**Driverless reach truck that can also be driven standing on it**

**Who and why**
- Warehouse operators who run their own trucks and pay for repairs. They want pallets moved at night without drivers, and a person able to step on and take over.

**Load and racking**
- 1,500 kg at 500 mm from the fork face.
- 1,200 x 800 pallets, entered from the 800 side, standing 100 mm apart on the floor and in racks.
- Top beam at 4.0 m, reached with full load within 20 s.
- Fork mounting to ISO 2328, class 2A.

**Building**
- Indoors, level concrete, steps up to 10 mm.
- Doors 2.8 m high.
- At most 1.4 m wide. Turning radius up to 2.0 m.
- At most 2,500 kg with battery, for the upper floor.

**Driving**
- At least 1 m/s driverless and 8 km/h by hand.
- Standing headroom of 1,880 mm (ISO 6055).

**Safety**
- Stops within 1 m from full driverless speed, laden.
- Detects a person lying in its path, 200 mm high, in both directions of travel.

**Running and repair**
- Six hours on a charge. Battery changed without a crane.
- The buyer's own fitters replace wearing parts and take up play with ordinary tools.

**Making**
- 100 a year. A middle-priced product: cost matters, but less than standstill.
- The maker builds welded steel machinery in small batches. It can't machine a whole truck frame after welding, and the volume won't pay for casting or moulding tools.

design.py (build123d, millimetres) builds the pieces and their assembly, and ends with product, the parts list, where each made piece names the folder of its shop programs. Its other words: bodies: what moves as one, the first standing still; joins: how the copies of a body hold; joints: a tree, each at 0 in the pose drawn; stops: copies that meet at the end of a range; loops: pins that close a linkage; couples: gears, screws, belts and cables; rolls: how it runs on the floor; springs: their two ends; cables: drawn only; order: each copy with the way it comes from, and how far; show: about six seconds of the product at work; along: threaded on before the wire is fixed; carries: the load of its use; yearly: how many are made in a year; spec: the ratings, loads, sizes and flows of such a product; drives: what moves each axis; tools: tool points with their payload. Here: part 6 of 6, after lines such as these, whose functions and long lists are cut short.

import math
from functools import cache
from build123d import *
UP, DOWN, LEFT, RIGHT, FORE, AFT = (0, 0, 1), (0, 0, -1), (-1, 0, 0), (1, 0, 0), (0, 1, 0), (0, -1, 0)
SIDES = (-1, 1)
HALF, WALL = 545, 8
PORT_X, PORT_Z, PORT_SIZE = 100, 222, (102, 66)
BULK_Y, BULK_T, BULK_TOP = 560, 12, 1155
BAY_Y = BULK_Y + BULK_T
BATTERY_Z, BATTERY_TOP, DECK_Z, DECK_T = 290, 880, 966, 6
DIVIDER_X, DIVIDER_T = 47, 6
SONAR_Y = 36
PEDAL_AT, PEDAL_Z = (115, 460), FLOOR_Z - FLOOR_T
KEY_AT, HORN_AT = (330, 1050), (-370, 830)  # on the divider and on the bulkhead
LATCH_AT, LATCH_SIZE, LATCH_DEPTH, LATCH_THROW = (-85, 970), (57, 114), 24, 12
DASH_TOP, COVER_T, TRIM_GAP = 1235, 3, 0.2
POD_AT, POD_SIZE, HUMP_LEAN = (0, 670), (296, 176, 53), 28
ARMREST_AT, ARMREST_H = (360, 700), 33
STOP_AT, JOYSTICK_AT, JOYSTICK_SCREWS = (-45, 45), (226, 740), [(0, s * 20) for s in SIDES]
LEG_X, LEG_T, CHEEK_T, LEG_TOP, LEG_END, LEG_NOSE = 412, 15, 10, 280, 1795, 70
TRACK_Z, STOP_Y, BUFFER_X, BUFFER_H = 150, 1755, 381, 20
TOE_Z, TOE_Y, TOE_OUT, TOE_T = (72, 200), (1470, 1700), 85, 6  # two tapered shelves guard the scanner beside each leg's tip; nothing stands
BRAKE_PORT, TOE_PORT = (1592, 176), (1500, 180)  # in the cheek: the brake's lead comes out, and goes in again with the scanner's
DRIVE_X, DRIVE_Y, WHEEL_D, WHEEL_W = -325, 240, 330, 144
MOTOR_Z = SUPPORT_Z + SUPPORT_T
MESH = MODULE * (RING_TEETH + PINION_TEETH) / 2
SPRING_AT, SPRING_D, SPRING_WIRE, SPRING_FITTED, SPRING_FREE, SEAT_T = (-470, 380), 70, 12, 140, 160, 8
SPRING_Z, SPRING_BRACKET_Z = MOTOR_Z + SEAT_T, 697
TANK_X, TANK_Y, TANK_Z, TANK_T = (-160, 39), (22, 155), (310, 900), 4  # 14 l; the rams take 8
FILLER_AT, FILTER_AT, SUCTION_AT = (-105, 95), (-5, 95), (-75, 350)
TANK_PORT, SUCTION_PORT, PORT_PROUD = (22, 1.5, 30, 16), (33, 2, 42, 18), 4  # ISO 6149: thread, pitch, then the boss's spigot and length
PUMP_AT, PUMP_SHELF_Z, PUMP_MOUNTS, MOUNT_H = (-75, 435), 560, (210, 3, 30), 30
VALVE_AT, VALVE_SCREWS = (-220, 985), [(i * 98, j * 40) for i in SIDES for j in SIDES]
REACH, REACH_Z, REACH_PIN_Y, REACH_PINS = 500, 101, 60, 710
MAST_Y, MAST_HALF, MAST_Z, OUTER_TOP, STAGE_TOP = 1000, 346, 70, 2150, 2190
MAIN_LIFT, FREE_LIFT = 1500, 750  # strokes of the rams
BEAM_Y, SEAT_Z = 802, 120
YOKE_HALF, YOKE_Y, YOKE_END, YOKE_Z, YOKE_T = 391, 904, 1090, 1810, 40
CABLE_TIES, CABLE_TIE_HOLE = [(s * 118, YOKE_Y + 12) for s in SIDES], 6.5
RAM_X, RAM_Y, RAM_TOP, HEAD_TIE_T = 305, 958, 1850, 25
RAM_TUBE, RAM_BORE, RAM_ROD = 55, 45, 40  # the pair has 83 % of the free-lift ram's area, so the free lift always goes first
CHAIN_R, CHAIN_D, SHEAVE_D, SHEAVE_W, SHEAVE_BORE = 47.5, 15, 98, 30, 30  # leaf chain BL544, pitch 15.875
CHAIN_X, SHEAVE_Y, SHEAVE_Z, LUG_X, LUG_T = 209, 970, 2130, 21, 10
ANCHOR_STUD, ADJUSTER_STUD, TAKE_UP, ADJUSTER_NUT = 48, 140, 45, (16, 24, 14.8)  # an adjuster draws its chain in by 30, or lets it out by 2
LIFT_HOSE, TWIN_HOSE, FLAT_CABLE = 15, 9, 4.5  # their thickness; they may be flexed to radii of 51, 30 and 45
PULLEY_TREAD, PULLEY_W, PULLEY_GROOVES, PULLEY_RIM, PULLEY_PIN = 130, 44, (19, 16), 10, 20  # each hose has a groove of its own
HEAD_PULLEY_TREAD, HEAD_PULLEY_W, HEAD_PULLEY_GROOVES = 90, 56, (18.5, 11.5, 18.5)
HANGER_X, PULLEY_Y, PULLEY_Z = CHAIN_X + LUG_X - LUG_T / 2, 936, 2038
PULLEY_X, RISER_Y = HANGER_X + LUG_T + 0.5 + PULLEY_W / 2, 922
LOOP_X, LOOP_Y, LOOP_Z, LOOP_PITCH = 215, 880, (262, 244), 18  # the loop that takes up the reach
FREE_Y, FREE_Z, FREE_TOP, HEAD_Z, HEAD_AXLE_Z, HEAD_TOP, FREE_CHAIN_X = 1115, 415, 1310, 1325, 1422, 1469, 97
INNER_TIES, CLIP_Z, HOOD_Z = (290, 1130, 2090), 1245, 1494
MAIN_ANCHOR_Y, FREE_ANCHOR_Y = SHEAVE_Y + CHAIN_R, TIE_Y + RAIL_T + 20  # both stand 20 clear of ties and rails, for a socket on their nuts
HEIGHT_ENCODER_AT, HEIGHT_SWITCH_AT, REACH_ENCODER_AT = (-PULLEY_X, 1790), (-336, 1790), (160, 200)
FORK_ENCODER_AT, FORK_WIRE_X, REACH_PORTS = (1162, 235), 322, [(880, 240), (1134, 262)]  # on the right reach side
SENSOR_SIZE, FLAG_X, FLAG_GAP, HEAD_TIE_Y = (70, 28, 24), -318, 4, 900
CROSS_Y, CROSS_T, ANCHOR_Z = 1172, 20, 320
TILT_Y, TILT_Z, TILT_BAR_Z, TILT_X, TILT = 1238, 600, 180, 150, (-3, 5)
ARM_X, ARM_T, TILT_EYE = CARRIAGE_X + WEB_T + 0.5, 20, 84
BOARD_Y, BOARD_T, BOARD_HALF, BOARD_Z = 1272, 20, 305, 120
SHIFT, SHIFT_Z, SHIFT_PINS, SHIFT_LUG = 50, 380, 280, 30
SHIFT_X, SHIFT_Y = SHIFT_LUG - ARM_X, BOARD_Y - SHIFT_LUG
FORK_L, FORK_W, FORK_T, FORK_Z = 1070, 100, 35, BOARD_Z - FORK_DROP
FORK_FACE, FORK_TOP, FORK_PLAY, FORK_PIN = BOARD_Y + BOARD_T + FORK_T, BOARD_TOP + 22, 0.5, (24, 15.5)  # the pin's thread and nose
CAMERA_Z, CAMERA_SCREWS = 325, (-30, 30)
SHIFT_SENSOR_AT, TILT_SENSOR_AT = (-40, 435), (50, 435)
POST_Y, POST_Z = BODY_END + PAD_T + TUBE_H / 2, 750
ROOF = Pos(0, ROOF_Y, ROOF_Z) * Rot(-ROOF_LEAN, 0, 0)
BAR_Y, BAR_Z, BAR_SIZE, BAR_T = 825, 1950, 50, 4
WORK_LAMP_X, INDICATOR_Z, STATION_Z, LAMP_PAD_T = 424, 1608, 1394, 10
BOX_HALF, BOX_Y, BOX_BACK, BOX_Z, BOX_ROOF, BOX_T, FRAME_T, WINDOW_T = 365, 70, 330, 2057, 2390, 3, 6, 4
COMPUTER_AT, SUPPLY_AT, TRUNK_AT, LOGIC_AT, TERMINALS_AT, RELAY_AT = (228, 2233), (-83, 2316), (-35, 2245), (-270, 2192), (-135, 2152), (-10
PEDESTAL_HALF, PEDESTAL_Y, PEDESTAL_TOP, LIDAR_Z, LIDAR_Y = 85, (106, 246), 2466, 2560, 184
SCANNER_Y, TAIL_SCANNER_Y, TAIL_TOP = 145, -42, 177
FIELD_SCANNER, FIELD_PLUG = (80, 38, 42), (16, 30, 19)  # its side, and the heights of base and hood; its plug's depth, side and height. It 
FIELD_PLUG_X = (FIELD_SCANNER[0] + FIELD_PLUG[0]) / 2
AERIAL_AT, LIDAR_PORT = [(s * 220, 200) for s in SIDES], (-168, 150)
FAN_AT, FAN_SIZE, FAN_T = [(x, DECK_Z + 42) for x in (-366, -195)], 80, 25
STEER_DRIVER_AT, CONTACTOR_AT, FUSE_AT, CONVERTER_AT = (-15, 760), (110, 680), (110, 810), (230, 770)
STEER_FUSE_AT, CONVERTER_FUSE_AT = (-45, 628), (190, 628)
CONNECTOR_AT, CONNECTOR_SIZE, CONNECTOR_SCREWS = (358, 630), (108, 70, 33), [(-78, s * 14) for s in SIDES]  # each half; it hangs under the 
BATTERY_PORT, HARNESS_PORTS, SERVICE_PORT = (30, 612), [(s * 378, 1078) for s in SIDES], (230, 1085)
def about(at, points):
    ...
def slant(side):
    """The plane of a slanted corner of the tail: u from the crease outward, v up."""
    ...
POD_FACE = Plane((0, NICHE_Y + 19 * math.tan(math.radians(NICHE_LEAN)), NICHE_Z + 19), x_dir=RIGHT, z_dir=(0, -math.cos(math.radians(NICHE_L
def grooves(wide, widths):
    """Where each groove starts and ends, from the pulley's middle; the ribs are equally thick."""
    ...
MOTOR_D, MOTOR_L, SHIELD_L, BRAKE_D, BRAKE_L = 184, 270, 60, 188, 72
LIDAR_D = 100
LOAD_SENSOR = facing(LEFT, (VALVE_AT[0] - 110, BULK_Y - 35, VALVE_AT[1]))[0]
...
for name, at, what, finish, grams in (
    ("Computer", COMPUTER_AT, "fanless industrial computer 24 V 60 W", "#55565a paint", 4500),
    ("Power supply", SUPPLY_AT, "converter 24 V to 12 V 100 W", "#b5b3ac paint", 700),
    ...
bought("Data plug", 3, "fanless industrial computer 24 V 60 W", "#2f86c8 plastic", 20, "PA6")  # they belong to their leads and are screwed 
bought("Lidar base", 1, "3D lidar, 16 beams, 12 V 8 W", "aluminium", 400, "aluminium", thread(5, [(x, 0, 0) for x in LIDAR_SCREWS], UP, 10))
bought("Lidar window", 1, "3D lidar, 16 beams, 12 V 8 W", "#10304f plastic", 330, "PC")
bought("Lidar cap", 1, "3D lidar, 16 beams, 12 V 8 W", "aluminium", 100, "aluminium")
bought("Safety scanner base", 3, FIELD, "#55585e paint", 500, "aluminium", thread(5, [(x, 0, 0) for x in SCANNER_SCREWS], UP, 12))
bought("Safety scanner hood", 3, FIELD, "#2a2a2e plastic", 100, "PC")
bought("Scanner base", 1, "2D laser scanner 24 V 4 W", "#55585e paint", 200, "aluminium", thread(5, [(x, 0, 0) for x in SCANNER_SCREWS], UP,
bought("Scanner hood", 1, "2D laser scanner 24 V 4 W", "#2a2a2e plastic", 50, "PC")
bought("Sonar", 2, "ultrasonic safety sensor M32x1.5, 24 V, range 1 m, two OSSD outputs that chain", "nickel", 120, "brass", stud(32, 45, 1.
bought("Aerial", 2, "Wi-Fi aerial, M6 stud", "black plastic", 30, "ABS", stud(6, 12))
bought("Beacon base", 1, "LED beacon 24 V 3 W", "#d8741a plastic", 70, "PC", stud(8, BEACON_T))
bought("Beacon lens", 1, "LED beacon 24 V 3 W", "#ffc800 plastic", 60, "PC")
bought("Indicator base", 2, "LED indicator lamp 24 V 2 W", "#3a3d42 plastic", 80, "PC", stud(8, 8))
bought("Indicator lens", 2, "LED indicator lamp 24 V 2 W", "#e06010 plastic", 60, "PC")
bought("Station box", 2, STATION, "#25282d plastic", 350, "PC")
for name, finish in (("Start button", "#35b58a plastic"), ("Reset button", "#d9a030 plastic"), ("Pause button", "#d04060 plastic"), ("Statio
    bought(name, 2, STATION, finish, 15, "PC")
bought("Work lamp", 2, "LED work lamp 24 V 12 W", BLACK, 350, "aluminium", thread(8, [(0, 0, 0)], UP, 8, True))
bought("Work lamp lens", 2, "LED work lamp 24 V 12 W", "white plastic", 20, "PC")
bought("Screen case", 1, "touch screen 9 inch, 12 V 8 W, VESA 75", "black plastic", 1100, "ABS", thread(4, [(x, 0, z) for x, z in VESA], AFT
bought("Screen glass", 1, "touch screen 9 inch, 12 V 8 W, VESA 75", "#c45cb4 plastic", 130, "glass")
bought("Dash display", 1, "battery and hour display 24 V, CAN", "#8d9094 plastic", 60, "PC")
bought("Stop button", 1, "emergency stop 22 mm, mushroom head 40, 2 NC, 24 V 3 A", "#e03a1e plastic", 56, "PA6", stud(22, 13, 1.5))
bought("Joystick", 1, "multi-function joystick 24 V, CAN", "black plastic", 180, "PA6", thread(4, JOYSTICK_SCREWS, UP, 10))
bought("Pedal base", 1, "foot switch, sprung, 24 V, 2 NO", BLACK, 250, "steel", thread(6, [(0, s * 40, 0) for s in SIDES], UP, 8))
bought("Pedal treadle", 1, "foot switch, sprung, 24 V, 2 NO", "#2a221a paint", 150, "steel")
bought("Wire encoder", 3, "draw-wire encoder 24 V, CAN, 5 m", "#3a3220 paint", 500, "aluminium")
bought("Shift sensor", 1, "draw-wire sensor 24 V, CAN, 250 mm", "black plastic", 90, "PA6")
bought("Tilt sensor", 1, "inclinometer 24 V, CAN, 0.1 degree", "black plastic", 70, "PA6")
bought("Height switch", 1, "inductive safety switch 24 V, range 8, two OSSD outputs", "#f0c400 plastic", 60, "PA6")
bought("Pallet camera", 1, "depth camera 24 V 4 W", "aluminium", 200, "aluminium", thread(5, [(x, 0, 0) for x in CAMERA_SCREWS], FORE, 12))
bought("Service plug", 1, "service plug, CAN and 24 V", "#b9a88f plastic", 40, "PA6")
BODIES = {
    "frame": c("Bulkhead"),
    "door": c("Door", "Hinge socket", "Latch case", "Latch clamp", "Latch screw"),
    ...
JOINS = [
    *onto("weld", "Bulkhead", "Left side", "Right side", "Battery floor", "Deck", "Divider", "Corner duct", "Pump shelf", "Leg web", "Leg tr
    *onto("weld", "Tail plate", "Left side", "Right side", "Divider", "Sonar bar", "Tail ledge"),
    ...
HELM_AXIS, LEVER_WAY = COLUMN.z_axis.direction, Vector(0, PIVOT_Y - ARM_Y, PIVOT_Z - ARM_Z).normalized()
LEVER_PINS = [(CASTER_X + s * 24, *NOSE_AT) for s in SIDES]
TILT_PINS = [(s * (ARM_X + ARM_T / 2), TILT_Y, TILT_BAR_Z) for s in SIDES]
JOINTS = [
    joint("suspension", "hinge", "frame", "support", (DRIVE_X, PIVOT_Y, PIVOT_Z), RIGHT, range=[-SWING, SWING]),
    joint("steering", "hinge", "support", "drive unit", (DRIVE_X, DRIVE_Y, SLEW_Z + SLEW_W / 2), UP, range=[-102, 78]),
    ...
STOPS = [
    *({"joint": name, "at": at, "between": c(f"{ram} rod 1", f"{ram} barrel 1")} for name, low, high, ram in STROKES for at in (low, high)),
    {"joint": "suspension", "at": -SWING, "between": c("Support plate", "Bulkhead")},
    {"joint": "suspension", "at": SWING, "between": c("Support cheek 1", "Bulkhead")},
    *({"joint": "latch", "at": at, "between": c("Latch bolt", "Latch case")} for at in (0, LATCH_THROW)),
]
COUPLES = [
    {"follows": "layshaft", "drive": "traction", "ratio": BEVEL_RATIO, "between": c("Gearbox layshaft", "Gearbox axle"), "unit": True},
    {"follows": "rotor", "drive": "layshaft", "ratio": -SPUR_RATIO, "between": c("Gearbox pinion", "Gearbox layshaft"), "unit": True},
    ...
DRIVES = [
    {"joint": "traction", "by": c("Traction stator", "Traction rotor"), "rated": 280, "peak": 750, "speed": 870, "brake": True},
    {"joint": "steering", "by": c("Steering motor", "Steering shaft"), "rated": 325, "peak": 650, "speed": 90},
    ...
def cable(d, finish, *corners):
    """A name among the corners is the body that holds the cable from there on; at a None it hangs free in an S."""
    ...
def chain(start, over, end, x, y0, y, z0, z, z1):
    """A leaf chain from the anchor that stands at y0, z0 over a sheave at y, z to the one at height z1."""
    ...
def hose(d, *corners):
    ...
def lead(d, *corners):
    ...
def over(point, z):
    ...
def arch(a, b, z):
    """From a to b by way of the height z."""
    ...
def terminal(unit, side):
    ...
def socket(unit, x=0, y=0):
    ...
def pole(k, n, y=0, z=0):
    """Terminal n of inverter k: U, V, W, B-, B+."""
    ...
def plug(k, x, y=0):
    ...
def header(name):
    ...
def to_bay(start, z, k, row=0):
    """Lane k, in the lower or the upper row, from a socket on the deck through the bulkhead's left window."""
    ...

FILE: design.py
def to_well(start, z, x):
    """From a socket on the deck through the bulkhead's right window, and down behind the pump."""
    return [start, over(start, z), (x, 600, z), (x, 600, 1062), (x, 554, 1062), (x, 554, 900)]


def to_key(start, z, k):
    """Lane k from the deck through the bulkhead's right window to the key switch."""
    x, y = -140 - 12 * k, KEY_AT[0] + 7 - 7 * k
    return [start, over(start, z), (x, 600, z), (x, 600, 1092), (x, 440, 1092), (-70, y, KEY_AT[1]), (DIVIDER_X + DIVIDER_T - 66, y, KEY_AT[1])]


def to_toe(side, x, k):
    """Through the bulkhead's low window at x, along a leg and out through its cheek behind the wheel; lead 1 lies under lead 0."""
    web, z, out = LEG_X + LEG_T + 6, 273 - 6 * k, TOE_PORT[1] + 3 - 6 * k
    run = [(390, 577, z), (web, 600, z), (web, 1360, z), (web + 20, TOE_PORT[0], out), (TOE_LEAD_X, TOE_PORT[0], out)]
    return [(x, 535, 400), (x, 535, 262 - 8 * k), (x, 577, 262 - 8 * k), (x + side * 40, 577, z), *((side * u, v, w) for u, v, w in run)]


def to_scanner(side, x):
    place = FIELD_SCANNERS[1 + (side > 0)]
    return [*to_toe(side, x, 0), (side * TOE_LEAD_X, BRAKE_PORT[0], TOE_PORT[1] + 3), *(at(place, FIELD_PLUG_X + FIELD_PLUG[0] / 2 + back, 0, FIELD_PLUG[2]) for back in (35, 0))]


def to_load_brake(side, x):
    return [*to_toe(side, x, 1), (side * TOE_LEAD_X, *BRAKE_PORT), (side * (HALF - CHEEK_T), *BRAKE_PORT)]


def spool(k, y=542):
    return (VALVE_AT[0] - 66 + 44 * k, y, VALVE_AT[1] - 62)


def to_mast(k, y=540):
    """Lane k down the bulkhead and under the battery floor to the hose tray. The free span lies across the truck, and is equally long at both ends of the reach."""
    x, z, inward = -128 + 16 * k, LOOP_Z[k % 2], LOOP_PITCH * k / 2
    side, fixed, moving = inward - 310, LOOP_Y - inward, LOOP_Y - inward - REACH / 2
    return [(x, y, 640), (x, y, 470), (x, 505, 380), (x, 505, z), (x, 615 + inward, z), (side, 735 + inward, z), (side, fixed, z), (-LOOP_X, fixed, z), None, "outer mast", (LOOP_X, moving, z), (252 + 14 * k, moving, z)]


def over_pulley(d, tread, x, y, z, lean=0):
    """Up behind a hose pulley, leaning so many degrees, and down in front of it."""
    r = (tread + d) / 2 + 0.1
    return [(x, y - r * math.tan(math.radians(45 + lean / 2)), z + r, r), (x, y + r, z + r, r)]


def main_reeving(d, x, low):
    """Up the outer mast to the yoke, over the middle stage's pulley and down to the inner mast: like the chains, it keeps its length."""
    top = over_pulley(d, PULLEY_TREAD, x, PULLEY_Y, PULLEY_Z, 16)
    return [(x, RISER_Y, YOKE_Z + 10), "middle mast", *top, "inner mast", (x, top[1][1], low)]


def free_reeving(d, x, low):
    """Up behind the free-lift ram to its clip, over the chain head's pulley and down to the carriage."""
    top = over_pulley(d, HEAD_PULLEY_TREAD, x, FREE_Y, HEAD_AXLE_Z)
    return [(x, top[0][1], FREE_Z + 35), (x, top[0][1], CLIP_Z - 10), "chain head", *top, "carriage", (x, top[1][1], low)]


def trunk(s, dx=0, dy=0, dz=0):
    """From the front plate up a post's inner side, over the guard bar and to the cabinet's floor; dx, dy and dz set a cable beside the others."""
    run = [(378, 978, HARNESS_PORTS[0][1]), (455, 955, 1200), (455, 955, 1930), (450, 890, 2015), (335, 660, 2012), (325, 420, 1995), (312, 264, 1995)]
    return [(s * (x + dx), y + dy, z + dz) for x, y, z in run]


def to_logic(name, z, y, dx, dy, dz):
    """From a plug of the board along the front plate and up the left post to the safety controller."""
    start, run = header(name), trunk(-1, dx, dy, dz)
    return [start, over(start, z), (280, y, z), (120, y, run[0][2]), (run[0][0], y, run[0][2]), *run, over(run[-1], LOGIC_FOOT)]


def round_post(s):
    """From a control station round its post, and up it beside the trunk."""
    return [(s * 552, POST_Y, STATION_Z - 106), (s * 552, POST_Y, 1215), (s * 540, 1005, 1175), (s * 455, 1005, 1175), (s * 455, 971, 1260), *trunk(s, 0, 16, 16)[2:]]


def at(frame, *point):
    return tuple((frame * Pos(*point)).position)


RED, ORANGE, WHITE, BROWN = "red rubber", "#d8641a rubber", "#c9c4ba plastic", "#7a5a34 plastic"
TWIN_X, OUTER_X = (PULLEY_X + sum(groove) / 2 for groove in grooves(PULLEY_W, PULLEY_GROOVES))  # lanes on the pulleys
HEAD_LANE = sum(grooves(HEAD_PULLEY_W, HEAD_PULLEY_GROOVES)[2]) / 2
FORK_WIRE_Y, YOKE_LEAD_Z, TOE_LEAD_X = CROSS_Y + CROSS_T / 2, YOKE_Z + 4, HALF + 19
CELL_TOP, PORT_Y, LOGIC_FOOT, COMPUTER_FOOT = BATTERY_TOP - 12, BATTERY_PORT[1], LOGIC_AT[1] - 92, COMPUTER_AT[1] - 90
POLE_Y, POLE_Z = [CONNECTOR_AT[1] + s * 17 for s in SIDES], DECK_Z - DECK_T - CONNECTOR_SIZE[2] / 2
SOCKET_END, PLUG_END = CONNECTOR_AT[0] - CONNECTOR_SIZE[0], CONNECTOR_AT[0] + CONNECTOR_SIZE[0] - 25
PLUG_X, PLUG_Y = PLUGS[0][0] - 26, PLUGS[0][1]

# Rails
#   48 V: battery 280 Ah -> plug -> main fuse 300 A -> main contactor -> traction and pump inverters (350 A peak each, 50 mm2), and by a 50 A fuse the steering controller (45 A).
#         All returns are wired back to the battery; the frame carries no current.
#   48 V key line, 1.5 mm2: 15 A fuse behind the main fuse -> key switch -> key inputs of steering controller and both inverters.
#         From it each charges its own capacitors, and the contactor closes only when all three report 90 % of the battery's voltage.
#   24 V, 20 A: key switch -> converter -> interface board. Its branch fuses: cabinet 10 A; valve coils, three brakes and contactor 7.5 A;
#         logic, sonars and CAN units 2 A; mast and carriage 2 A; safety scanners 2 A; horn and fans 4 A.
#   12 V, 8 A: power supply in the cabinet -> lidar and screen.
# Motors, brakes and encoders
#   traction motor: Inverter-1, U V W. Its encoder: Inverter-1's socket, and plug "speed". Its brake: plug "brake". Load wheel brakes: plugs "left brake" and "right brake".
#   pump motor: Inverter-2, U V W. Eight valve coils: plug "valves". Steering motor: steering controller. Steering encoder: that controller's socket, and plug "angle".
# Sensors and controls; each lead has its own plug on the board, named in HEADERS, and only plugs with the same pin-out share a housing
#   CAN and 24 V: "controllers", "helm" (on to the service plug), "display", "joystick", "reach" (reach encoder) and "load" (pressure in the lift line). A TVS array at "controllers" guards the transceiver.
#   "mast", 6 cores: CAN and 24 V of the encoders of main lift and fork height, and the height switch's two channels.
#   "carriage", a flat cable 11 x 4.5 of 8 cores: CAN and 24 V of tilt and shift sensors, and the pallet camera's Ethernet, which goes on by "computer" and the right trunk.
#   "horn" and "fans".
#   lidar, roof scanner, screen: computer and network switch. Beacon and work lamps: safety controller's outputs.
#   stations, 16 cores each: stop, three lit buttons and the indicator, up the posts to the safety controller.
# Stop chain, two channels throughout
#   safety scanners at the tail and beside both leg tips, sonars (the first 0.4 m behind the tail), stop button, pedal, height switch and the key switch's two poles for the mode
#         -> their plugs -> "safety", 24 cores -> safety controller.
#   the safety encoders' second outputs -> "speed" and "angle" -> "motion", 10 cores -> safety controller, which trips on overspeed, and sets the scanners' fields by direction and steering angle.
#   safety controller -> "relays", a cable of its own -> two force-guided relays in series -> 24 V of contactor coil, valve coils and brakes.
#   The same two outputs -> "torque off" -> both channels of safe torque off in steering controller and both inverters, so that a welded contactor leaves no torque.
#   The relays' and the contactor's mirror contacts report back in one loop, and a restart needs all three open.
# A leaf chain, a lead with several cores or a twin hose is drawn as one round line; their ties, clamps and end fittings aren't drawn
CABLES = [
    # lift chains
    *(chain("outer mast", "middle mast", "inner mast", s * CHAIN_X, SHEAVE_Y - CHAIN_R, SHEAVE_Y, YOKE_Z + TAKE_UP, SHEAVE_Z, FREE_Z) for s in SIDES),
    *(chain("inner mast", "chain head", "carriage", s * FREE_CHAIN_X, FREE_ANCHOR_Y, FREE_Y, CLIP_Z, HEAD_AXLE_Z, ANCHOR_Z + TAKE_UP) for s in SIDES),
    # hoses: suction, pressure, return, reach out and in
    hose(31, (SUCTION_AT[0], TANK_Y[1] + PORT_PROUD + 16, SUCTION_AT[1]), (*PUMP_AT, SUCTION_AT[1]), (*PUMP_AT, PUMP_SHELF_Z + MOUNT_H - 139)),
    hose(16, (PUMP_AT[0] + 50, PUMP_AT[1], 495), (27, PUMP_AT[1], 495), (27, PUMP_AT[1], 900), (27, 525, 990), (VALVE_AT[0] + 110, 525, 990)),
    hose(19, (VALVE_AT[0] + 110, 505, 1020), (-40, 505, 1020), (-40, 360, 1000), (FILTER_AT[0], 230, TANK_Z[1] + 34), (FILTER_AT[0], FILTER_AT[1] + 38, TANK_Z[1] + 34)),
    hose(9, spool(0, 512), (-286, 512, 640), (-200, 535, 590), (-190, 530, 520), (-170, 480, 420), (-120, 440, 290), (0, 122, 275), (0, 122, 140)),
    hose(9, spool(0), (-286, 548, 700), (-200, 552, 600), (-192, 552, 470), (-155, 520, 380), (-155, 520, 234), (-155, 595, 234), (-110, 645, 200), (0, 645, 200), (0, 645, 140)),
    # lift, thermoplastic hose DN10 to SAE 100R18: to the right ram, across to the left one, and on to the free-lift ram
    hose(LIFT_HOSE, spool(3), (-154, 542, 860), (-64, 540, 740), *to_mast(4), (308, 850, LOOP_Z[0]), (RAM_X, 880, 170), (RAM_X, RAM_Y - RAM_TUBE / 2, 170)),
    hose(LIFT_HOSE, "outer mast", (RAM_X - RAM_TUBE / 2, RAM_Y, 135), (RAM_TUBE / 2 - RAM_X, RAM_Y, 135)),
    hose(LIFT_HOSE, "outer mast", (RAM_TUBE / 2 - RAM_X, RAM_Y, 160), (-222, RAM_Y, 160), (-222, RAM_Y, 260), (-OUTER_X, 942, 360), (-OUTER_X, RISER_Y, 470), *main_reeving(LIFT_HOSE, -OUTER_X, 320),
         (-100, 1022, 320), (-100, 1022, 470), (-100, FREE_Y, 470), (-40, FREE_Y, 470)),
    # tilt and side shift, thermoplastic twin hoses DN5 to SAE 100R18
    hose(TWIN_HOSE, spool(1), (-242, 542, 800), (-112, 540, 700), *to_mast(1), (266, 850, LOOP_Z[1]), (190, 908, LOOP_Z[1]), (-190, 908, LOOP_Z[1]), (-TWIN_X, RISER_Y, LOOP_Z[1]), *main_reeving(TWIN_HOSE, -TWIN_X, 350),
         (-HEAD_LANE, 1000, 350), (-HEAD_LANE, 1000, FREE_Z + 35), *free_reeving(TWIN_HOSE, -HEAD_LANE, 480), (-45, 1204, 460), (-TILT_X, 1204, 460), (-TILT_X, 1142, 400), (-TILT_X, 1142, TILT_BAR_Z + 25)),
    hose(TWIN_HOSE, "carriage", (25 - TILT_X, 1130, TILT_BAR_Z), (50 - TILT_X, 1130, TILT_BAR_Z), (-75, 1165, TILT_BAR_Z), (75, 1165, TILT_BAR_Z), (TILT_X - 50, 1130, TILT_BAR_Z), (TILT_X - 25, 1130, TILT_BAR_Z)),
    hose(TWIN_HOSE, spool(2), (-198, 542, 830), (-80, 540, 720), *to_mast(3), (294, 860, LOOP_Z[1]), (TWIN_X, RISER_Y, LOOP_Z[1]), *main_reeving(TWIN_HOSE, TWIN_X, 350),
         (HEAD_LANE, 1000, 350), (HEAD_LANE, 1000, FREE_Z + 35), *free_reeving(TWIN_HOSE, HEAD_LANE, 490), "tilt frame", (SHIFT_X + 165, SHIFT_Y, 490), (SHIFT_X + 165, SHIFT_Y, SHIFT_Z + 32)),
    # 48 V
    cable(12, RED, (510, POLE_Y[0], CELL_TOP), (510, POLE_Y[0], POLE_Z), (PLUG_END, POLE_Y[0], POLE_Z)),
    lead(12, (500, 790, CELL_TOP), (500, 790, 925), (500, POLE_Y[1], POLE_Z), (PLUG_END, POLE_Y[1], POLE_Z)),
    cable(12, RED, (SOCKET_END, POLE_Y[0], POLE_Z), (190, POLE_Y[0], POLE_Z), (130, PORT_Y, 914), *arch((42, PORT_Y, 914), terminal(FUSE_AT, -1), 1170)),
    cable(12, RED, *arch(terminal(FUSE_AT, 1), terminal(CONTACTOR_AT, 1), 1118)),
    cable(12, RED, *arch(terminal(CONTACTOR_AT, -1), pole(1, 4), 1134)),
    cable(12, RED, pole(1, 4, 8, -5), pole(1, 4, 90, -5), pole(0, 4, 90, -5), pole(0, 4, 8, -5)),
    lead(12, (SOCKET_END, POLE_Y[1], POLE_Z), (190, POLE_Y[1], POLE_Z), (120, 640, 895), *arch((18, PORT_Y, 895), pole(1, 3), 1174)),
    lead(12, pole(1, 3, 8, -5), pole(1, 3, 45, -5), (-230, 720, 1135), pole(0, 3, 0, 47), pole(0, 3)),
    cable(8, RED, *arch(terminal(CONTACTOR_AT, -1), terminal(STEER_FUSE_AT, 1), 1104)),
    cable(8, RED, *arch(terminal(STEER_FUSE_AT, -1), terminal(STEER_DRIVER_AT, 1), 1066)),
    lead(8, *arch(terminal(STEER_DRIVER_AT, 0), pole(1, 3), 1118)),
    cable(6, RED, *arch(terminal(FUSE_AT, 1), terminal(CONVERTER_FUSE_AT, -1), 1050)),
    cable(6, RED, *to_key(terminal(CONVERTER_FUSE_AT, 1), 1152, 0)),
    cable(6, RED, *to_key(terminal(CONVERTER_AT, -1), 1192, 1)),
    lead(6, *arch(terminal(CONVERTER_AT, 0), terminal(STEER_DRIVER_AT, 0), 1090)),
    cable(4, RED, *arch(terminal(CONVERTER_AT, -1), socket(STEER_DRIVER_AT, 8, -6), 1102)),  # key line
    cable(4, RED, *arch(socket(STEER_DRIVER_AT, 0, -6), plug(1, 20, -9), 1112)),
    cable(4, RED, *arch(plug(1, -20, -9), plug(0, 20, -9), 1112)),
    *(cable(11, ORANGE, pole(0, n, -8, -5), (pole(0, n)[0], 430, 1083), "support", (DRIVE_X + 28 * (n - 1), 116, 1040), (DRIVE_X + 28 * (n - 1), 116, MOTOR_Z + 220)) for n in range(3)),
    *(cable(11, ORANGE, pole(1, n, -8, -5), (pole(1, n)[0], 410 - 14 * n, 1083), (pole(1, n)[0], 410 - 14 * n, 930), (PUMP_AT[0] - 112, PUMP_AT[1] - 26 * (n - 1), 870), (PUMP_AT[0] - 112, PUMP_AT[1] - 26 * (n - 1), 807)) for n in range(3)),
    lead(9, *to_bay(terminal(STEER_DRIVER_AT, -1), 1180, 7), (-350, 380, 980), "support", (DRIVE_X + MESH, DRIVE_Y, 900), (DRIVE_X + MESH, DRIVE_Y, MOTOR_Z + 275)),
    # 24 V and signals on the deck and in the drive bay
    lead(7, *arch(terminal(CONVERTER_AT, 1), header("inlet"), 1072)),
    lead(5, *arch(header("contactor"), socket(CONTACTOR_AT), 1140)),
    lead(5, *arch(header("controllers"), socket(STEER_DRIVER_AT, 8), 1148)),
    lead(5, *arch(socket(STEER_DRIVER_AT), plug(1, 20), 1112)),
    lead(5, *arch(plug(1, -20), plug(0, 20), 1112)),
    lead(5, header("torque off"), over(header("torque off"), 1087), (158, 842, 1087), over(socket(STEER_DRIVER_AT, 8, 6), 1087), socket(STEER_DRIVER_AT, 8, 6)),
    lead(5, *arch(socket(STEER_DRIVER_AT, 0, 6), plug(1, 20, 9), 1112)),
    lead(5, *arch(plug(1, -20, 9), plug(0, 20, 9), 1112)),
    lead(5, *to_key(header("key"), 1200, 2)),
    lead(4, header("fans"), over(header("fans"), 1020), (525, 700, 1020), (525, 876, 1000), (FAN_AT[1][0] + FAN_SIZE / 2, 876, 1000)),
    lead(4, (FAN_AT[1][0] - FAN_SIZE / 2, 876, 1000), (FAN_AT[0][0] + FAN_SIZE / 2, 876, 1000)),
    lead(6, *to_bay(plug(0, -20), 1135, 0), (-450, 420, 1000), "support", (DRIVE_X, 370, BRAKE.position.Z + BRAKE_L + 14), (DRIVE_X, DRIVE_Y + 45, BRAKE.position.Z + BRAKE_L + 14)),
    lead(6, *to_bay(header("brake"), 1186, 1), (-430, 430, 960), "support", (DRIVE_X, 390, BRAKE.position.Z + 45), (DRIVE_X, DRIVE_Y + BRAKE_D / 2, BRAKE.position.Z + 45)),
    lead(6, *to_bay(socket(STEER_DRIVER_AT, -8), 1160, 2), (-440, 500, 800), "support", (-410, DRIVE_Y + MESH, 640), (-410, DRIVE_Y + MESH, MOTOR_Z + 48), (DRIVE_X - 40, DRIVE_Y + MESH, MOTOR_Z + 48)),
    lead(6, *to_bay(header("speed"), 1216, 1, 1), (-478, 420, 1020), "support", (-450, DRIVE_Y, BRAKE.position.Z + BRAKE_L + 14), (DRIVE_X - 45, DRIVE_Y, BRAKE.position.Z + BRAKE_L + 14)),
    lead(6, *to_bay(header("angle"), 1216, 3, 1), (-450, 470, 900), "support", (-421, DRIVE_Y + MESH + 8, 630), (-421, DRIVE_Y + MESH, MOTOR_Z + 26), (DRIVE_X - 40, DRIVE_Y + MESH, MOTOR_Z + 26)),
    lead(4, *to_bay(header("horn"), 1196, 3), (-432, 533, 900), (-432, 533, HORN_AT[1]), (HORN_AT[0] - 45, 533, HORN_AT[1])),
    lead(4, *to_bay(header("load"), 1168, 4), (-420, BULK_Y - 35, VALVE_AT[1]), at(LOAD_SENSOR, 0, 0, 54)),
    lead(9, *to_bay(header("valves"), 1208, 6), (-390, 461, 1009), (VALVE_AT[0] - 85, 461, 1009)),
    lead(5, *to_bay(header("helm"), 1154, 5), (-400, 380, 1020), (-180, 330, 1075), at(COLUMN, 0, 60, -22), at(COLUMN, 0, 19, -22)),
    lead(5, at(COLUMN, 0, -19, -22), (-92, 195, 1092), (0, *SERVICE_PORT), (SERVICE_PLUG[0], *SERVICE_PORT), "service plug", SERVICE_PLUG),
    # dash
    lead(5, *arch(header("display"), (POD_AT[0], POD_AT[1], DASH_TOP), 1214)[:3], (*POD_AT, DASH_TOP + 11), at(POD * POD_FACE.location, 0, 0, 0)),
    lead(5, *arch(header("joystick"), (*JOYSTICK_AT, DASH_TOP), 1180)),
    lead(5, *arch(header("stop"), (*about(ARMREST_AT, [STOP_AT])[0], DASH_TOP + ARMREST_H - 45), 1178)),
    # floor and tail
    lead(5, *to_well(header("pedal"), 1126, -26), (-26, 554, 480), (-26, 500, 255), (*PEDAL_AT, 255), (*PEDAL_AT, PEDAL_Z)),
    lead(5, *to_well(header("sonars"), 1132, -35), (-35, 554, 480), (-35, 490, 250), (PORT_X, 150, PORT_Z), (PORT_X, SONAR_Y + 45, PORT_Z)),
    lead(5, (PORT_X - 8, SONAR_Y + 45, PORT_Z), (PORT_X - 8, 112, PORT_Z + 12), (-PORT_X, 112, PORT_Z + 12), (-PORT_X, SONAR_Y + 45, PORT_Z)),
    lead(5, *to_well(header("tail scanner"), 1102, -44), (-44, 554, 480), (-44, 480, 245), (-30, 130, PORT_Z), (0, 70, PORT_Z), (0, 18, PORT_Z), (66, 18, PORT_Z), (66, -6, PORT_Z - 6), at(FIELD_SCANNERS[0], FIELD_PLUG_X, FIELD_PLUG[1] / 2, FIELD_PLUG[2])),
    lead(5, *to_well(header("left scanner"), 1114, -80), (-80, 554, 800), (-122, 554, 740), (-122, 554, 520), *to_scanner(-1, -143)),
    lead(5, *to_well(header("left brake"), 1086, -95), (-95, 554, 840), (-134, 547, 770), (-134, 547, 520), *to_load_brake(-1, -150)),
    lead(5, *to_well(header("right scanner"), 1120, -72), (-72, 554, 520), *to_scanner(1, -48)),
    lead(5, *to_well(header("right brake"), 1108, -64), (-64, 554, 520), *to_load_brake(1, -42)),
    # mast: encoders, the height switch, the pallet camera and the carriage's sensors
    lead(5, *to_well(header("reach"), 1182, -55), (-55, 554, 480), (-55, 520, 380), (-55, 520, 234), (-55, 590, 234), (110, 590, 220), (110, 600, 150), (142, 600, 150)),
    lead(7, *to_well(header("mast"), 1108, -102), *to_mast(0, 554), (252, 840, LOOP_Z[0]), (180, 895, LOOP_Z[0]), (-250, 895, LOOP_Z[0]), (-290, 914, LOOP_Z[0]), (-290, 914, 1500), (-290, 885, 1650), (-290, 885, HEIGHT_ENCODER_AT[1] - 78)),
    lead(4, "outer mast", (HEIGHT_ENCODER_AT[0] - 68, 885, 1740), (-360, 885, 1740), (-360, 885, HEIGHT_SWITCH_AT[1] - 14)),
    lead(5, "outer mast", (HEIGHT_ENCODER_AT[0] + 18, 896, 1740), (-218, 896, 1740), (-218, 896, YOKE_LEAD_Z), *((x, CABLE_TIES[0][1], YOKE_LEAD_Z + rise) for x, rise in ((-150, 0), (-100, 0), (0, 10), (100, 0), (150, 0))),
         (195, 906, YOKE_LEAD_Z), (222, 906, YOKE_LEAD_Z), (PULLEY_X + 3, 915, YOKE_LEAD_Z + 6), (PULLEY_X + 3, 915, 1600), (330, 916, 1420),
         (330, 916, REACH_PORTS[0][1]), (330, *REACH_PORTS[0]), *((BUFFER_X, *port) for port in REACH_PORTS), (312, *REACH_PORTS[1]), (312, 1160, 235), (312, 1160, FORK_ENCODER_AT[1] - 26)),
    lead(FLAT_CABLE, *to_well(header("carriage"), 1220, -88), *to_mast(2, 554), (280, 870, LOOP_Z[0]), (OUTER_X, RISER_Y, LOOP_Z[0]), *main_reeving(FLAT_CABLE, OUTER_X, 320), (0, 1018, 320), (0, 1018, FREE_Z + 35), *free_reeving(FLAT_CABLE, 0, 475),
         (0, 1208, 435), "forks", (0, 1208, CAMERA_Z), (0, BOARD_Y + BOARD_T, CAMERA_Z)),
    *(lead(4, "forks", (s * 6, BOARD_Y + BOARD_T, CAMERA_Z), (s * 6, 1208, CAMERA_Z), (x, 1208, z), (x, BOARD_Y - SENSOR_SIZE[2], z)) for s, (x, z) in zip(SIDES, (SHIFT_SENSOR_AT, TILT_SENSOR_AT))),
    # draw wires: reach, main lift, fork height, side shift
    cable(1.5, STEEL, (200, BAY_Y + 52, 150), "outer mast", (200, BEAM_Y, 150)),
    cable(1.5, STEEL, "outer mast", (-290, 880, HEIGHT_ENCODER_AT[1] - 26), "middle mast", (-290, 925, STAGE_TOP)),
    cable(1.5, STEEL, "outer mast", (FORK_WIRE_X, FORK_WIRE_Y, FORK_ENCODER_AT[1] - 26), "carriage", (FORK_WIRE_X, FORK_WIRE_Y, TILT_Z + 35)),
    cable(1.5, STEEL, "forks", (SHIFT_SENSOR_AT[0] - 35, BOARD_Y - 12, SHIFT_SENSOR_AT[1] - 4), "tilt frame", (-ARM_X, BOARD_Y - 12, SHIFT_SENSOR_AT[1] - 4)),
    # guard
    lead(11, *to_logic("safety", 1112, 868, 0, 0, 0)),
    lead(8, *to_logic("cabinet", 1096, 856, -4, -11, -11)),
    lead(6, *to_logic("relays", 1126, 878, -9, 4, 10)),
    lead(7, *to_logic("motion", 1060, 846, -2, -22, -21)),
    lead(14, header("computer"), over(header("computer"), 1078), (378, 850, 1078), *trunk(1), over(trunk(1)[-1], COMPUTER_FOOT)),
    lead(8, *round_post(-1), over(round_post(-1)[-1], LOGIC_FOOT)),
    lead(8, *round_post(1), over(round_post(1)[-1], 2085), (250, 312, 2072), (-250, 312, 2072), (-250, 312, LOGIC_FOOT)),
    *(lead(4, (s * 540, POST_Y, INDICATOR_Z - 42), (s * 540, POST_Y, STATION_Z + 106)) for s in SIDES),
    lead(5, (-WORK_LAMP_X, BAR_Y - 22, 1860), (-WORK_LAMP_X, 780, 1860), (-345, 700, 1945), (-335, 400, 1975), (-308, 228, 1962), (-308, 228, LOGIC_FOOT)),
    lead(5, *arch((32 - WORK_LAMP_X, BAR_Y, 1890), (WORK_LAMP_X - 32, BAR_Y, 1890), 1920)),
    lead(5, at(BEACON, 0, 30, -14), at(BEACON, 0, 70, -14), (-400, 215, 1960), (-308, 215, 1960), (-308, 215, LOGIC_FOOT)),
    lead(6, (270, 880, 1583), (270, 880, 1556), (380, 890, 1552), (458, 932, 1585), (458, 932, 1900), (440, 880, 1992), (340, 700, 1996), (345, 340, 1932), (380, 135, 1950), (150, 120, 1956), (170, 215, 1945),
         (325, 215, 1942), (318, 215, COMPUTER_FOOT)),
    # cabinet
    cable(6, "#8a8780 plastic", (0, LIDAR_Y + LIDAR_D / 2, LIDAR_Z + 9), (0, 266, LIDAR_Z + 9), (-30, 266, 2510), (-100, 225, 2505), (-172, 148, 2425), (-172, 148, 2260), (-100, 200, 2200), (-22, 240, 2205), (-22, 240, RELAY_AT[1] + 37)),
    lead(5, (0, SCANNER_Y + 30, 2490), (0, 205, 2490), (-105, 205, 2480), (-164, 153, 2430), (-164, 153, SUPPLY_AT[1]), (-164, BOX_BACK - BOX_T - 127, SUPPLY_AT[1])),

    *(lead(3, *arch((x, y, BOX_ROOF - 12), (230 + x / 5, 250, COMPUTER_AT[1] + 90), 2364)) for x, y in AERIAL_AT),
    cable(7, WHITE, (PLUG_X, PLUG_Y, PLUGS[0][2]), (25, 195, 2258), (-58, 190, 2160), (-58, 195, 2072), (-22, 250, 2072), (-22, 250, RELAY_AT[1] - 37)),
    cable(6, WHITE, (PLUG_X, PLUG_Y, PLUGS[1][2]), (55, PLUG_Y, PLUGS[1][2]), (45, 232, TRUNK_AT[1]), (45, BOX_BACK - BOX_T - 70, TRUNK_AT[1])),
    cable(7, WHITE, (PLUG_X, PLUG_Y, PLUGS[2][2]), (42, 205, PLUGS[2][2]), (42, 200, 2072), (2, 250, 2072), (2, 250, RELAY_AT[1] - 37)),
    *(cable(4, BROWN, (LOGIC_AT[0] + 62, 230, z), (-180, 232, z), (TERMINALS_AT[0] - 12, 240, 2122 + 24 * k), (TERMINALS_AT[0] - 12, BOX_BACK - BOX_T - 47, 2122 + 24 * k)) for k, z in enumerate(LOGIC_AT[1] + n for n in (-66, -22, 22, 66))),
    lead(5, (-100, 300, SUPPLY_AT[1] - 24), (-100, 300, TRUNK_AT[1] + 22)),
    lead(5, (TERMINALS_AT[0], 300, TRUNK_AT[1] - 22), (TERMINALS_AT[0], 300, TERMINALS_AT[1] + 52)),
]


def put(way, travel, *names, **more):
    """One step; way is a direction, or a list of moves from the place outward."""
    copies = [copy for name in names for copy in ([name] if name[0] == "@" else c(name))]
    if way is None:
        return [{"put": copies}]
    return [{"put": copies, **({"path": [list(move) for move in way]} if isinstance(way, list) else {"from": list(way), "travel": travel}), **more}]


def each(way, travel, *names):
    return [step for name in names for step in put(way, travel, name)]


def first(*names):
    return put(None, 0, *names)


def from_sides(travel, *names):
    """The first half of each name's copies from the left, the others from the right; with a negative travel, from the middle."""
    halves = [(copies[: len(copies) // 2], copies[len(copies) // 2 :]) for copies in map(c, names)]
    return [{"put": half, "from": [s if travel > 0 else -s, 0, 0], "travel": abs(travel)} for both in halves for s, half in zip(SIDES, both)]


def group(name, way, travel, *steps, **more):
    """What is built aside, and the step that brings it in."""
    return [{"group": name, "steps": [step for some in steps for step in some]}, *put(way, travel, f"@{name}", **more)]


def stage(k, ties):
    return [first(f"Left rail {k}"), ties, put(RIGHT, 80, f"Right rail {k}"), from_sides(30, f"Roller stub {4 * k + 1} {4 * k + 4}")]


def adjusters(pair, *aside):
    """They go in with their top nuts on."""
    left, right = pair
    return [
        *(step for k in pair for step in group(f"adjuster {k}", UP, 105, first(f"Chain adjuster {k}"), put(DOWN, 115, f"Adjuster top nut {k}"))),
        *put([(0, 0, -76), *aside], 0, f"Adjuster nut {left} {right}"), *put([(0, 0, -65), *aside], 0, f"Adjuster lock nut {left} {right}"),
    ]


HELM_UP, HELM_DOWN = tuple(HELM_AXIS), tuple(-HELM_AXIS)
ROOF_DOWN = tuple(-ROOF.z_axis.direction)
FRAME_STEPS = [
    first("Bulkhead"), each(FORE, 60, "Leg tie"), put(FORE, 400, "Leg web"), put(FORE, 1300, "Leg track"), put(UP, 60, "Battery floor"), put(UP, 30, "Roller rail"), put(UP, 30, "Battery guide 1"),
    each(FORE, 60, "Deck", "Front plate"), put(RIGHT, 1100, "Battery guide 2"), put(UP, 30, "Dash post"),
    put(AFT, 60, "Divider"), put(RIGHT, 40, "Floor ledge 1"), put(LEFT, 260, "Pump shelf"), put(LEFT, 40, "Left side"), put(RIGHT, 40, "Right side"), put(LEFT, 40, "Floor ledge 2"),
    put(UP, 900, "Corner duct"), put(RIGHT, 60, "Spring bracket"), put(UP, 160, "Bay shelf"),
    group("tail", AFT, 300, first("Tail plate"), put(FORE, 40, "Sonar bar", "Tail ledge")), from_sides(40, "Leg cheek"), put(UP, 100, "Leg cover"), from_sides(30, "Toe guard"),
]
CASTER_STEPS = [
    first("Caster web"), put(AFT, 120, "Caster plate"), put(RIGHT, 90, "Caster shaft"),
    group(
        "swivel", DOWN, 120, first("Caster housing"), put(DOWN, 30, "Lower swivel cup", "Lower swivel cone"), put(UP, 30, "Upper swivel cup", "Upper swivel cone"),
        group("caster fork", DOWN, 100, first("Caster block"), put(UP, 20, "Caster stem"), put(UP, 95, "Swivel seal"), put(RIGHT, 110, "Caster axle"),
              put(LEFT, 80, "Caster wheel centre 1", "Caster wheel tread 1", "Caster wheel bearings 1"), put(RIGHT, 80, "Caster wheel centre 2", "Caster wheel tread 2", "Caster wheel bearings 2"), from_sides(10, "Caster circlip")),
        put(UP, 30, "Swivel nut"),
    ),
    put(UP, 40, "Caster screw", "Swivel cap"), group("lever", [(0, 60, 90)], 0, first("Lever hub"), from_sides(30, "Lever")), from_sides(30, "Lever block"), put(RIGHT, 90, "Caster arm pin"),
]
DRIVE_STEPS = [
    first("Support plate"), put(DOWN, 40, "Support cheek"), put(RIGHT, 300, "Cross shaft"), put(UP, 30, "Spring seat 1"),
    put(DOWN, 30, "Slewing dowel"), put(DOWN, 40, "Slewing outer ring", "Slewing inner ring"), put(DOWN, 50, "Outer ring screw"), put([(0, 0, -10), (0, -300, 0)], 0, "Ring gear"),
    group("gearbox", [(0, 0, -30), (0, -400, 0)], 0, first("Gearbox case", "Gearbox axle", "Gearbox layshaft", "Gearbox pinion"), put(RIGHT, 150, "Drive wheel rim", "Drive wheel tyre"), put(RIGHT, 70, "Wheel bolt")),
    put(UP, 110, "Inner ring screw"),
    put(UP, 120, "Traction stator", "Traction end shield", "Traction rotor", "Brake body", "Brake disc", "Traction encoder"), put(UP, 50, "Motor bolt"),
    put(UP, 100, "Steering motor", "Steering shaft"), put(UP, 40, "Steering motor screw"), each(DOWN, 45, "Pinion", "Pinion washer", "Pinion screw"),
    put(UP, 90, "Steering encoder", "Encoder shaft"), put(UP, 25, "Encoder screw"), each(DOWN, 30, "Encoder pinion", "Encoder washer", "Encoder pinion screw"),
    group("left bracket", LEFT, 40, first("Shaft bracket 1"), put(LEFT, 30, "Shaft bush 1")),
    group("right bracket", RIGHT, 600, first("Shaft bracket 2"), put(RIGHT, 30, "Shaft bush 2")),
    group("inner caster bracket", RIGHT, 150, first("Caster bracket 1"), put(RIGHT, 30, "Shaft bush 3", "Caster bush 1")),
    group("caster arm", RIGHT, 160, *CASTER_STEPS), put(UP, 90, "Lever pin"),
    group("outer caster bracket", RIGHT, 40, first("Caster bracket 2"), put(RIGHT, 30, "Shaft bush 4", "Caster bush 2")),
    each(UP, 30, "Spring", "Spring seat 2"),
]
CARRIAGE_STEPS = [
    first("Lower cross bar"), put(AFT, 30, "Carriage side"), put(FORE, 100, "Anchor bar"), each(FORE, 30, "Upper cross bar", "Pivot lug"), from_sides(30, "Roller stub 13 18", "Roller shim 13 18", "Mast roller 13 18", "Shaft bush 5 6"),
    put(AFT, 120, "Tilt barrel", "Tilt rod"), put(FORE, 50, "Tilt cylinder screw"),
    group("tilt frame", FORE, 120, first("Guide bar"), from_sides(30, "Tilt arm", "Tilt eye"), put(RIGHT, 30, "Shift lug 1 2"), each(FORE, 30, "Wear pad", "Pad screw")),
    put(RIGHT, 440, "Tilt bar"), put(UP, 10, "Tilt bar set screw"), from_sides(60, "Tilt block"), from_sides(30, "End washer 3 4", "End bolt 3 4"),
    group("fork board", [(0, 0, 32), (0, 120, 0)], 0, first("Fork board"), put(AFT, 30, "Board lug", "Board hook", "Shift lug 3 4"), from_sides(30, "Shaft bush 7 8"), put(FORE, 20, "Pallet camera"), put(AFT, 40, "Camera screw", "Sensor grommet 2"),
          put(AFT, 30, "Shift sensor", "Tilt sensor"), put(AFT, 35, "Sensor screw 9 12")),
    put(RIGHT, 440, "Tilt shaft"), put(UP, 25, "Tilt shaft set screw"), from_sides(30, "End washer 1 2", "End bolt 1 2"), put([(0, -45, 0), (8, 0, 0), (0, -175, 0)], 0, "Shift barrel", "Shift rod"), put(UP, 50, "Shift pin"), put(DOWN, 8, "Shift circlip"),
    adjusters((3, 4)), from_sides(140, "Fork"), put([(0, 0, 34), (0, 80, 0)], 0, "Index pin"), put(UP, 40, "End stop screw"),
    group("backrest", FORE, 80, first("Backrest"), from_sides(20, "Backrest post")), put(FORE, 70, "Backrest shim"), from_sides(40, "Backrest bolt"),
]
INNER_STEPS = [
    *stage(2, put(RIGHT, 40, "Inner tie")), put(UP, 40, "Carriage stop", "Ram shelf", "Ram clip"), put(UP, 30, "Hose stay"), from_sides(30, "Roller shim 9 12", "Mast roller 9 12"),
    put(UP, 950, "Free barrel", "Free rod"), put(DOWN, 55, "Ram bolt 5"), put(UP, 60, "Chain anchor"), put(DOWN, 350, "Anchor nut 1 2"), put(DOWN, 40, "Anchor nut 3 4"),
    group(
        "chain head", UP, 40, first("Chain head"), put(UP, 30, "Head cheek"), put(UP, 110, "Head pulley"), put(RIGHT, 160, "Head axle"), put(UP, 35, "Head set screw"),
        group("left head sheave", LEFT, 40, first("Sheave 3"), put(LEFT, 35, "Sheave bush 3")), group("right head sheave", RIGHT, 40, first("Sheave 4"), put(RIGHT, 35, "Sheave bush 4")),
        group("hood", UP, 140, first("Chain hood"), put(DOWN, 30, "Head guard")), from_sides(30, "Hood screw"),
    ),
    group("carriage", DOWN, 1150, *CARRIAGE_STEPS),
]
MAST_STEPS = [
    first("Ram seat"), put(FORE, 40, "Outer rail"), from_sides(30, "Reach side"), put(AFT, 240, "Reach beam"), put(AFT, 30, "Cylinder lug 3 4"), put(UP, 80, "Hose tray"), put(AFT, 100, "Mast yoke"), put(AFT, 20, "Mast strap"), put(UP, 20, "Cable tie"),
    from_sides(30, "Roller stub 1 4", "Roller shim 1 4", "Mast roller 1 4"), adjusters((1, 2), (0, -150, 0)), put(UP, 1720, "Main barrel", "Main rod"), put(DOWN, 55, "Ram bolt 1 2"),
    put(AFT, 20, "Wire encoder 1", "Height switch"), put(AFT, 35, "Sensor screw 1 4"), put(LEFT, 30, "Wire encoder 3"), put(LEFT, 30, "Sensor screw 7 8"),
    group("middle mast", UP, 2150, *stage(1, put(AFT, 30, "Foot tie")), put(UP, 30, "Head tie"), put(DOWN, 30, "Pulley hanger"), from_sides(-65, "Pulley pin"), put(DOWN, 30, "Sheave lug"),
          from_sides(30, "Roller shim 5 8", "Mast roller 5 8"), from_sides(50, "Hose pulley"), from_sides(10, "Pulley circlip"), put(AFT, 30, "Switch flag")),
    put(UP, 55, "Ram bolt 3 4"),
    group("inner mast", UP, 2200, *INNER_STEPS),
    group("left top sheave", AFT, 110, first("Sheave 1"), put(LEFT, 35, "Sheave bush 1")), group("right top sheave", AFT, 110, first("Sheave 2"), put(RIGHT, 35, "Sheave bush 2")),
    from_sides(-65, "Sheave pin"), from_sides(10, "Sheave circlip"),
]
GUARD_STEPS = [
    first("Guard hoop"), put(tuple(ROOF.z_axis.direction), 120, "Slat"), put(FORE, 200, "Guard bar"), put(UP, 30, "Cabinet deck"), put(ROOF_DOWN, 30, "Roof stay", "Beacon plate"), put(AFT, 30, "Post pad", "Screen arm"),
    put(DOWN, 20, "Lamp pad 1 2"), from_sides(20, "Lamp pad 3 4"),
    put(ROOF_DOWN, 30, "Beacon base", "Beacon lens"), put(AFT, 30, "Screen case", "Screen glass"), put(FORE, 30, "Screen screw"), put(DOWN, 25, "Work lamp", "Work lamp lens"),
    *(put(way, 25, *(f"{part} {k}" for part in unit)) for k, way in ((1, LEFT), (2, RIGHT)) for unit in (("Indicator base", "Indicator lens"), ("Station box", "Start button", "Reset button", "Pause button", "Station stop"))),
    from_sides(65, "Station screw"),
]
CABINET_STEPS = [
    first("Cabinet back"), put(UP, 340, "Cabinet shell"), put(AFT, 30, "Cabinet frame"), put(UP, 30, "Roof shield"),
    group(
        "sensor head", UP, 150, first("Pedestal"), put(UP, 30, "Scanner cradle"), put(FORE, 120, "Lidar stand"), put(UP, 30, "Lidar base", "Lidar window", "Lidar cap"), put(DOWN, 20, "Lidar screw"),
        put(AFT, 90, "Scanner base", "Scanner hood"), put(DOWN, 20, "Scanner screw 1 2"),
    ),
    put(UP, 20, "Pedestal screw", "Aerial", "Sensor grommet 1"), put([(0, 0, -60), (0, -300, 0)], 0, "Pedestal nut", "Cabinet nut 5 6"),
    put(AFT, 280, "Computer", "Data plug"), put(AFT, 280, "Power supply", "Trunking", "Safety controller", "Terminal strip", "Network switch"), put(FORE, 20, "Unit screw"),
]
DASH_STEPS = [
    first("Dash"), group("pod", UP, 30, first("Display pod"), put(tuple(POD_FACE.z_dir), 50, "Dash display")),
    group("armrest", UP, 30, first("Armrest"), put(UP, 55, "Stop button"), put(DOWN, 45, "Stop button nut")), put(UP, 30, "Joystick"), put(DOWN, 25, "Joystick screw"),
]
LATCH_TOP = (LATCH_AT[0], 0, LATCH_AT[1] + LATCH_SIZE[1] / 2)
ORDER = [step for steps in (
    *FRAME_STEPS,
    put(DOWN, 270, "Load wheel centre", "Load wheel tread", "Load wheel bearings", "Load wheel brake"), from_sides(145, "Load axle"), from_sides(25, "Axle screw", "Load brake screw"),
    put(AFT, 90, "Sonar"), put(FORE, 50, "Sonar nut", "Tail grommet"), put(FORE, 20, "Harness grommet 2 3"), put(UP, 20, "Harness grommet 1"), put(RIGHT, 20, "Service grommet"),
    group("floor", UP, 1000, first("Floor plate"), put(UP, 20, "Floor mat"), put(UP, 20, "Pedal base", "Pedal treadle"), put(DOWN, 30, "Pedal screw", "Pedal grommet")),
    put(UP, 25, "Pump mount"), put([(0, 0, 150), (0, -600, 0)], 0, "Pump motor", "Pump end shield", "Gear pump"), put([(0, 0, 350), (0, -600, 0)], 0, "Pump screw"), put(AFT, 580, "Valve block"), put(AFT, 90, "Valve screw"),
    put(LEFT, 30, "Load sensor"), put(AFT, 30, "Horn"), put(RIGHT, 75, "Key switch"), put(LEFT, 65, "Key switch nut"),
    group("drive unit", DOWN, 900, *DRIVE_STEPS), put(RIGHT, 30, "Bracket shim"), put([(0, 45, 0), (0, 0, -300)], 0, "Bracket screw 1 2"), put(FORE, 1300, "Bracket screw 3 10"),
    group("spring bolt", UP, 80, first("Spring bolt"), put(DOWN, 100, "Spring lock nut")),
    group("tank", AFT, 200, first("Tank shell"), put(FORE, 130, "Tank baffle"), put(FORE, 130, "Tank back"), put(RIGHT, 20, "Tank strap"), put(UP, 20, "Tank boss 1 2"), put(AFT, 20, "Tank boss 3 4"), put(FORE, 20, "Suction boss"),
          put(UP, 570, "Filler cap", "Return filter"), put(FORE, 25, "Suction fitting"), put(AFT, 20, "Tank plug")),
    put(RIGHT, 20, "Tank screw"),
    group("cylinder cradle", DOWN, 120, first("Cylinder foot"), put(FORE, 30, "Cylinder lug 1 2", "Cylinder stay")), put(AFT, 30, "Foot screw"), put(RIGHT, 30, "Stay shim"), put(FORE, 1300, "Stay screw"),
    put(FORE, 780, "Reach barrel", "Reach rod"), put(RIGHT, 120, "Reach pin 1"), put(LEFT, 10, "Reach circlip 1"), put(FORE, 30, "Reach buffer 1 2", "Wire encoder 2"), put(FORE, 20, "Sensor screw 5 6"),
    put(AFT, 30, "Fan"), put(AFT, 45, "Fan screw"), put(UP, 180, "Heat sink"), put(UP, 180, "Inverter", "Steering controller", "Contactor", "Main fuse", "Steering fuse", "Converter fuse", "Converter", "Board post"), put(UP, 180, "Interface board"), put(UP, 60, "Inverter screw", "Deck screw", "Board screw"),
    put([(0, 0, -15), (320, 0, 0)], 0, "Battery socket"), put(DOWN, 50, "Socket screw"), put(UP, 20, "Dash buffer"),
    group("dash", UP, 80, *DASH_STEPS), put(AFT, 30, "Knee panel", "Data plate"), put(AFT, 10, "Cover washer 1 3", "Knee panel washer"), put(AFT, 30, "Dash screw", "Knee panel screw"),
    group("helm", HELM_UP, 60, first("Helm housing"), put(HELM_DOWN, 20, "Helm bearing outer ring 1", "Helm bearing inner ring 1"), put(HELM_UP, 20, "Helm bearing outer ring 2", "Helm bearing inner ring 2"),
          put(HELM_UP, 65, "Helm shaft"), put(HELM_DOWN, 15, "Helm circlip")),
    put(HELM_UP, 30, "Helm screw", "Cover post"), put([(0, 0, -3), (0, -300, 0)], 0, "Helm sensor"), put(HELM_DOWN, 20, "Helm sensor screw"),
    put(LEFT, 60, "Side pad"), put(RIGHT, 40, "Service plug"), put(tuple(slant(1).z_dir), 20, "Number plate"),
    group("tail scanner", AFT, 30, first("Tail bracket"), put(UP, 20, "Tail cradle"), put(UP, 40, "Safety scanner base 1", "Safety scanner hood 1"), put(tuple(-TAIL_CRADLE.z_axis.direction), 20, "Scanner screw 3 4")), each(AFT, 30, "Tail washer", "Tail bolt"),
    from_sides(20, "Toe grommet"), put(FORE, 100, "Safety scanner base 2 3", "Safety scanner hood 2 3"), put(UP, 20, "Scanner screw 5 8"),
    group("guard", FORE, 100, *GUARD_STEPS), each(FORE, 35, "Post washer", "Post bolt"),
    group("cabinet", UP, 30, *CABINET_STEPS), put(DOWN, 30, "Cabinet screw"), put([(0, 0, 15), (0, -135, 0), (0, 0, 35), (0, -160, 0)], 0, "Cabinet nut 2", "Cabinet nut 4"), put([(0, 0, 50), (0, -150, 0)], 0, "Cabinet nut 1", "Cabinet nut 3"), put(UP, 20, "Slot grommet"), each(AFT, 20, "Window", "Window washer", "Window screw"),
    group("mast", FORE, 1250, *MAST_STEPS), put(RIGHT, 70, "Reach pin 2"), put(LEFT, 10, "Reach circlip 2"),
    group("left stop", FORE, 70, first("Track stop 1"), put(AFT, 20, "Reach buffer 3")), group("right stop", FORE, 70, first("Track stop 2"), put(AFT, 20, "Reach buffer 4")), from_sides(-55, "Track stop screw"),
    put([(0, 0, 24), (1100, 0, 0)], 0, "Battery roller axle", "Battery roller"), put(RIGHT, 1100, "Battery"), put([(30, 0, 0), (0, 0, -15), (240, 0, 0)], 0, "Battery plug"), from_sides(20, "Battery gate", "Gate screw"),
    group("door", AFT, 300, first("Door"), put(AFT, 120, "Latch case", "Latch bolt", turn={"at": list(LATCH_TOP), "axis": list(RIGHT), "angle": -90}), each(FORE, 30, "Latch clamp", "Latch screw")),
    put(LEFT, 30, "Hinge pintle", "Hinge ring", "Hinge socket"),  # the halves are welded on before coating, and the door is hung on their pins
    put(HELM_UP, 20, "Latch keeper"), put(HELM_UP, 20, "Keeper screw"),
    put(UP, 150, "Bay cover"), put(HELM_UP, 10, "Cover washer 4 5"), put(HELM_UP, 40, "Cover screw", "Handwheel"), put(tuple(COLUMN.x_axis.direction), 45, "Handwheel pin"),
) for step in steps]

PAYLOAD, LOAD_CENTRE = 1500, (0, FORK_FACE + 500, FORK_Z + FORK_T)
product = {
    "name": "Driverless stand-on reach truck",
    "yearly": 100,
    "pieces": PIECES,
    "bodies": BODIES,
    "joins": JOINS,
    "joints": JOINTS,
    "stops": STOPS,
    "loops": [
        *({"between": [f"tilt block {k + 1}", "tilt rods"], "at": list(pin), "axis": list(RIGHT)} for k, pin in enumerate(TILT_PINS)),
        *({"between": [f"lever block {k + 1}", "caster arm"], "at": list(pin), "axis": list(RIGHT)} for k, pin in enumerate(LEVER_PINS)),
    ],
    "couples": COUPLES,
    "springs": [{"copy": "Spring-1", "from": ["support", [*SPRING_AT, SPRING_Z]], "to": ["frame", [*SPRING_AT, SPRING_Z + SPRING_FITTED]]}],
    "rolls": {
        "along": list(FORE),
        "wheels": [["traction", "Drive wheel tyre-1"], *([f"{side} {kind} wheel", f"{kind.title()} wheel tread-{k}"] for kind in ("load", "caster") for k, side in ((1, "left"), (2, "right")))],
        "driven_by": "traction",
    },
    "drives": DRIVES,
    "tools": [{"on": "Fork-1", "at": list(LOAD_CENTRE), "payload_kg": PAYLOAD}],
    "cables": CABLES,
    "order": ORDER,
    "show": [
        {"move": {"steering": 60, "handwheel": 240}, "seconds": 0.6},
        {"move": {"steering": 0, "handwheel": 0, "side shift": 40}, "seconds": 0.6},
        {"move": {"traction": 200, "side shift": 0}, "seconds": 1},
        {"move": {"free lift": FREE_LIFT, "tilt": 4}, "seconds": 1.2},
        {"move": {"main lift": 800}, "seconds": 1.2},
        {"move": {"reach": REACH, "tilt": 0}, "seconds": 1},
        {"move": {"reach": 0, "main lift": 0, "free lift": 0, "traction": 0}, "seconds": 1.6},
    ],
    "carries": [{"on": c("Fork"), "newtons": 9.81 * PAYLOAD}, {"on": c("Floor mat"), "newtons": 1000}],
    "spec": {
        "grams": 2_200_000,
        "size": [2 * (HALF + TOE_OUT), None, None],
        "volts": 48,
    },
}
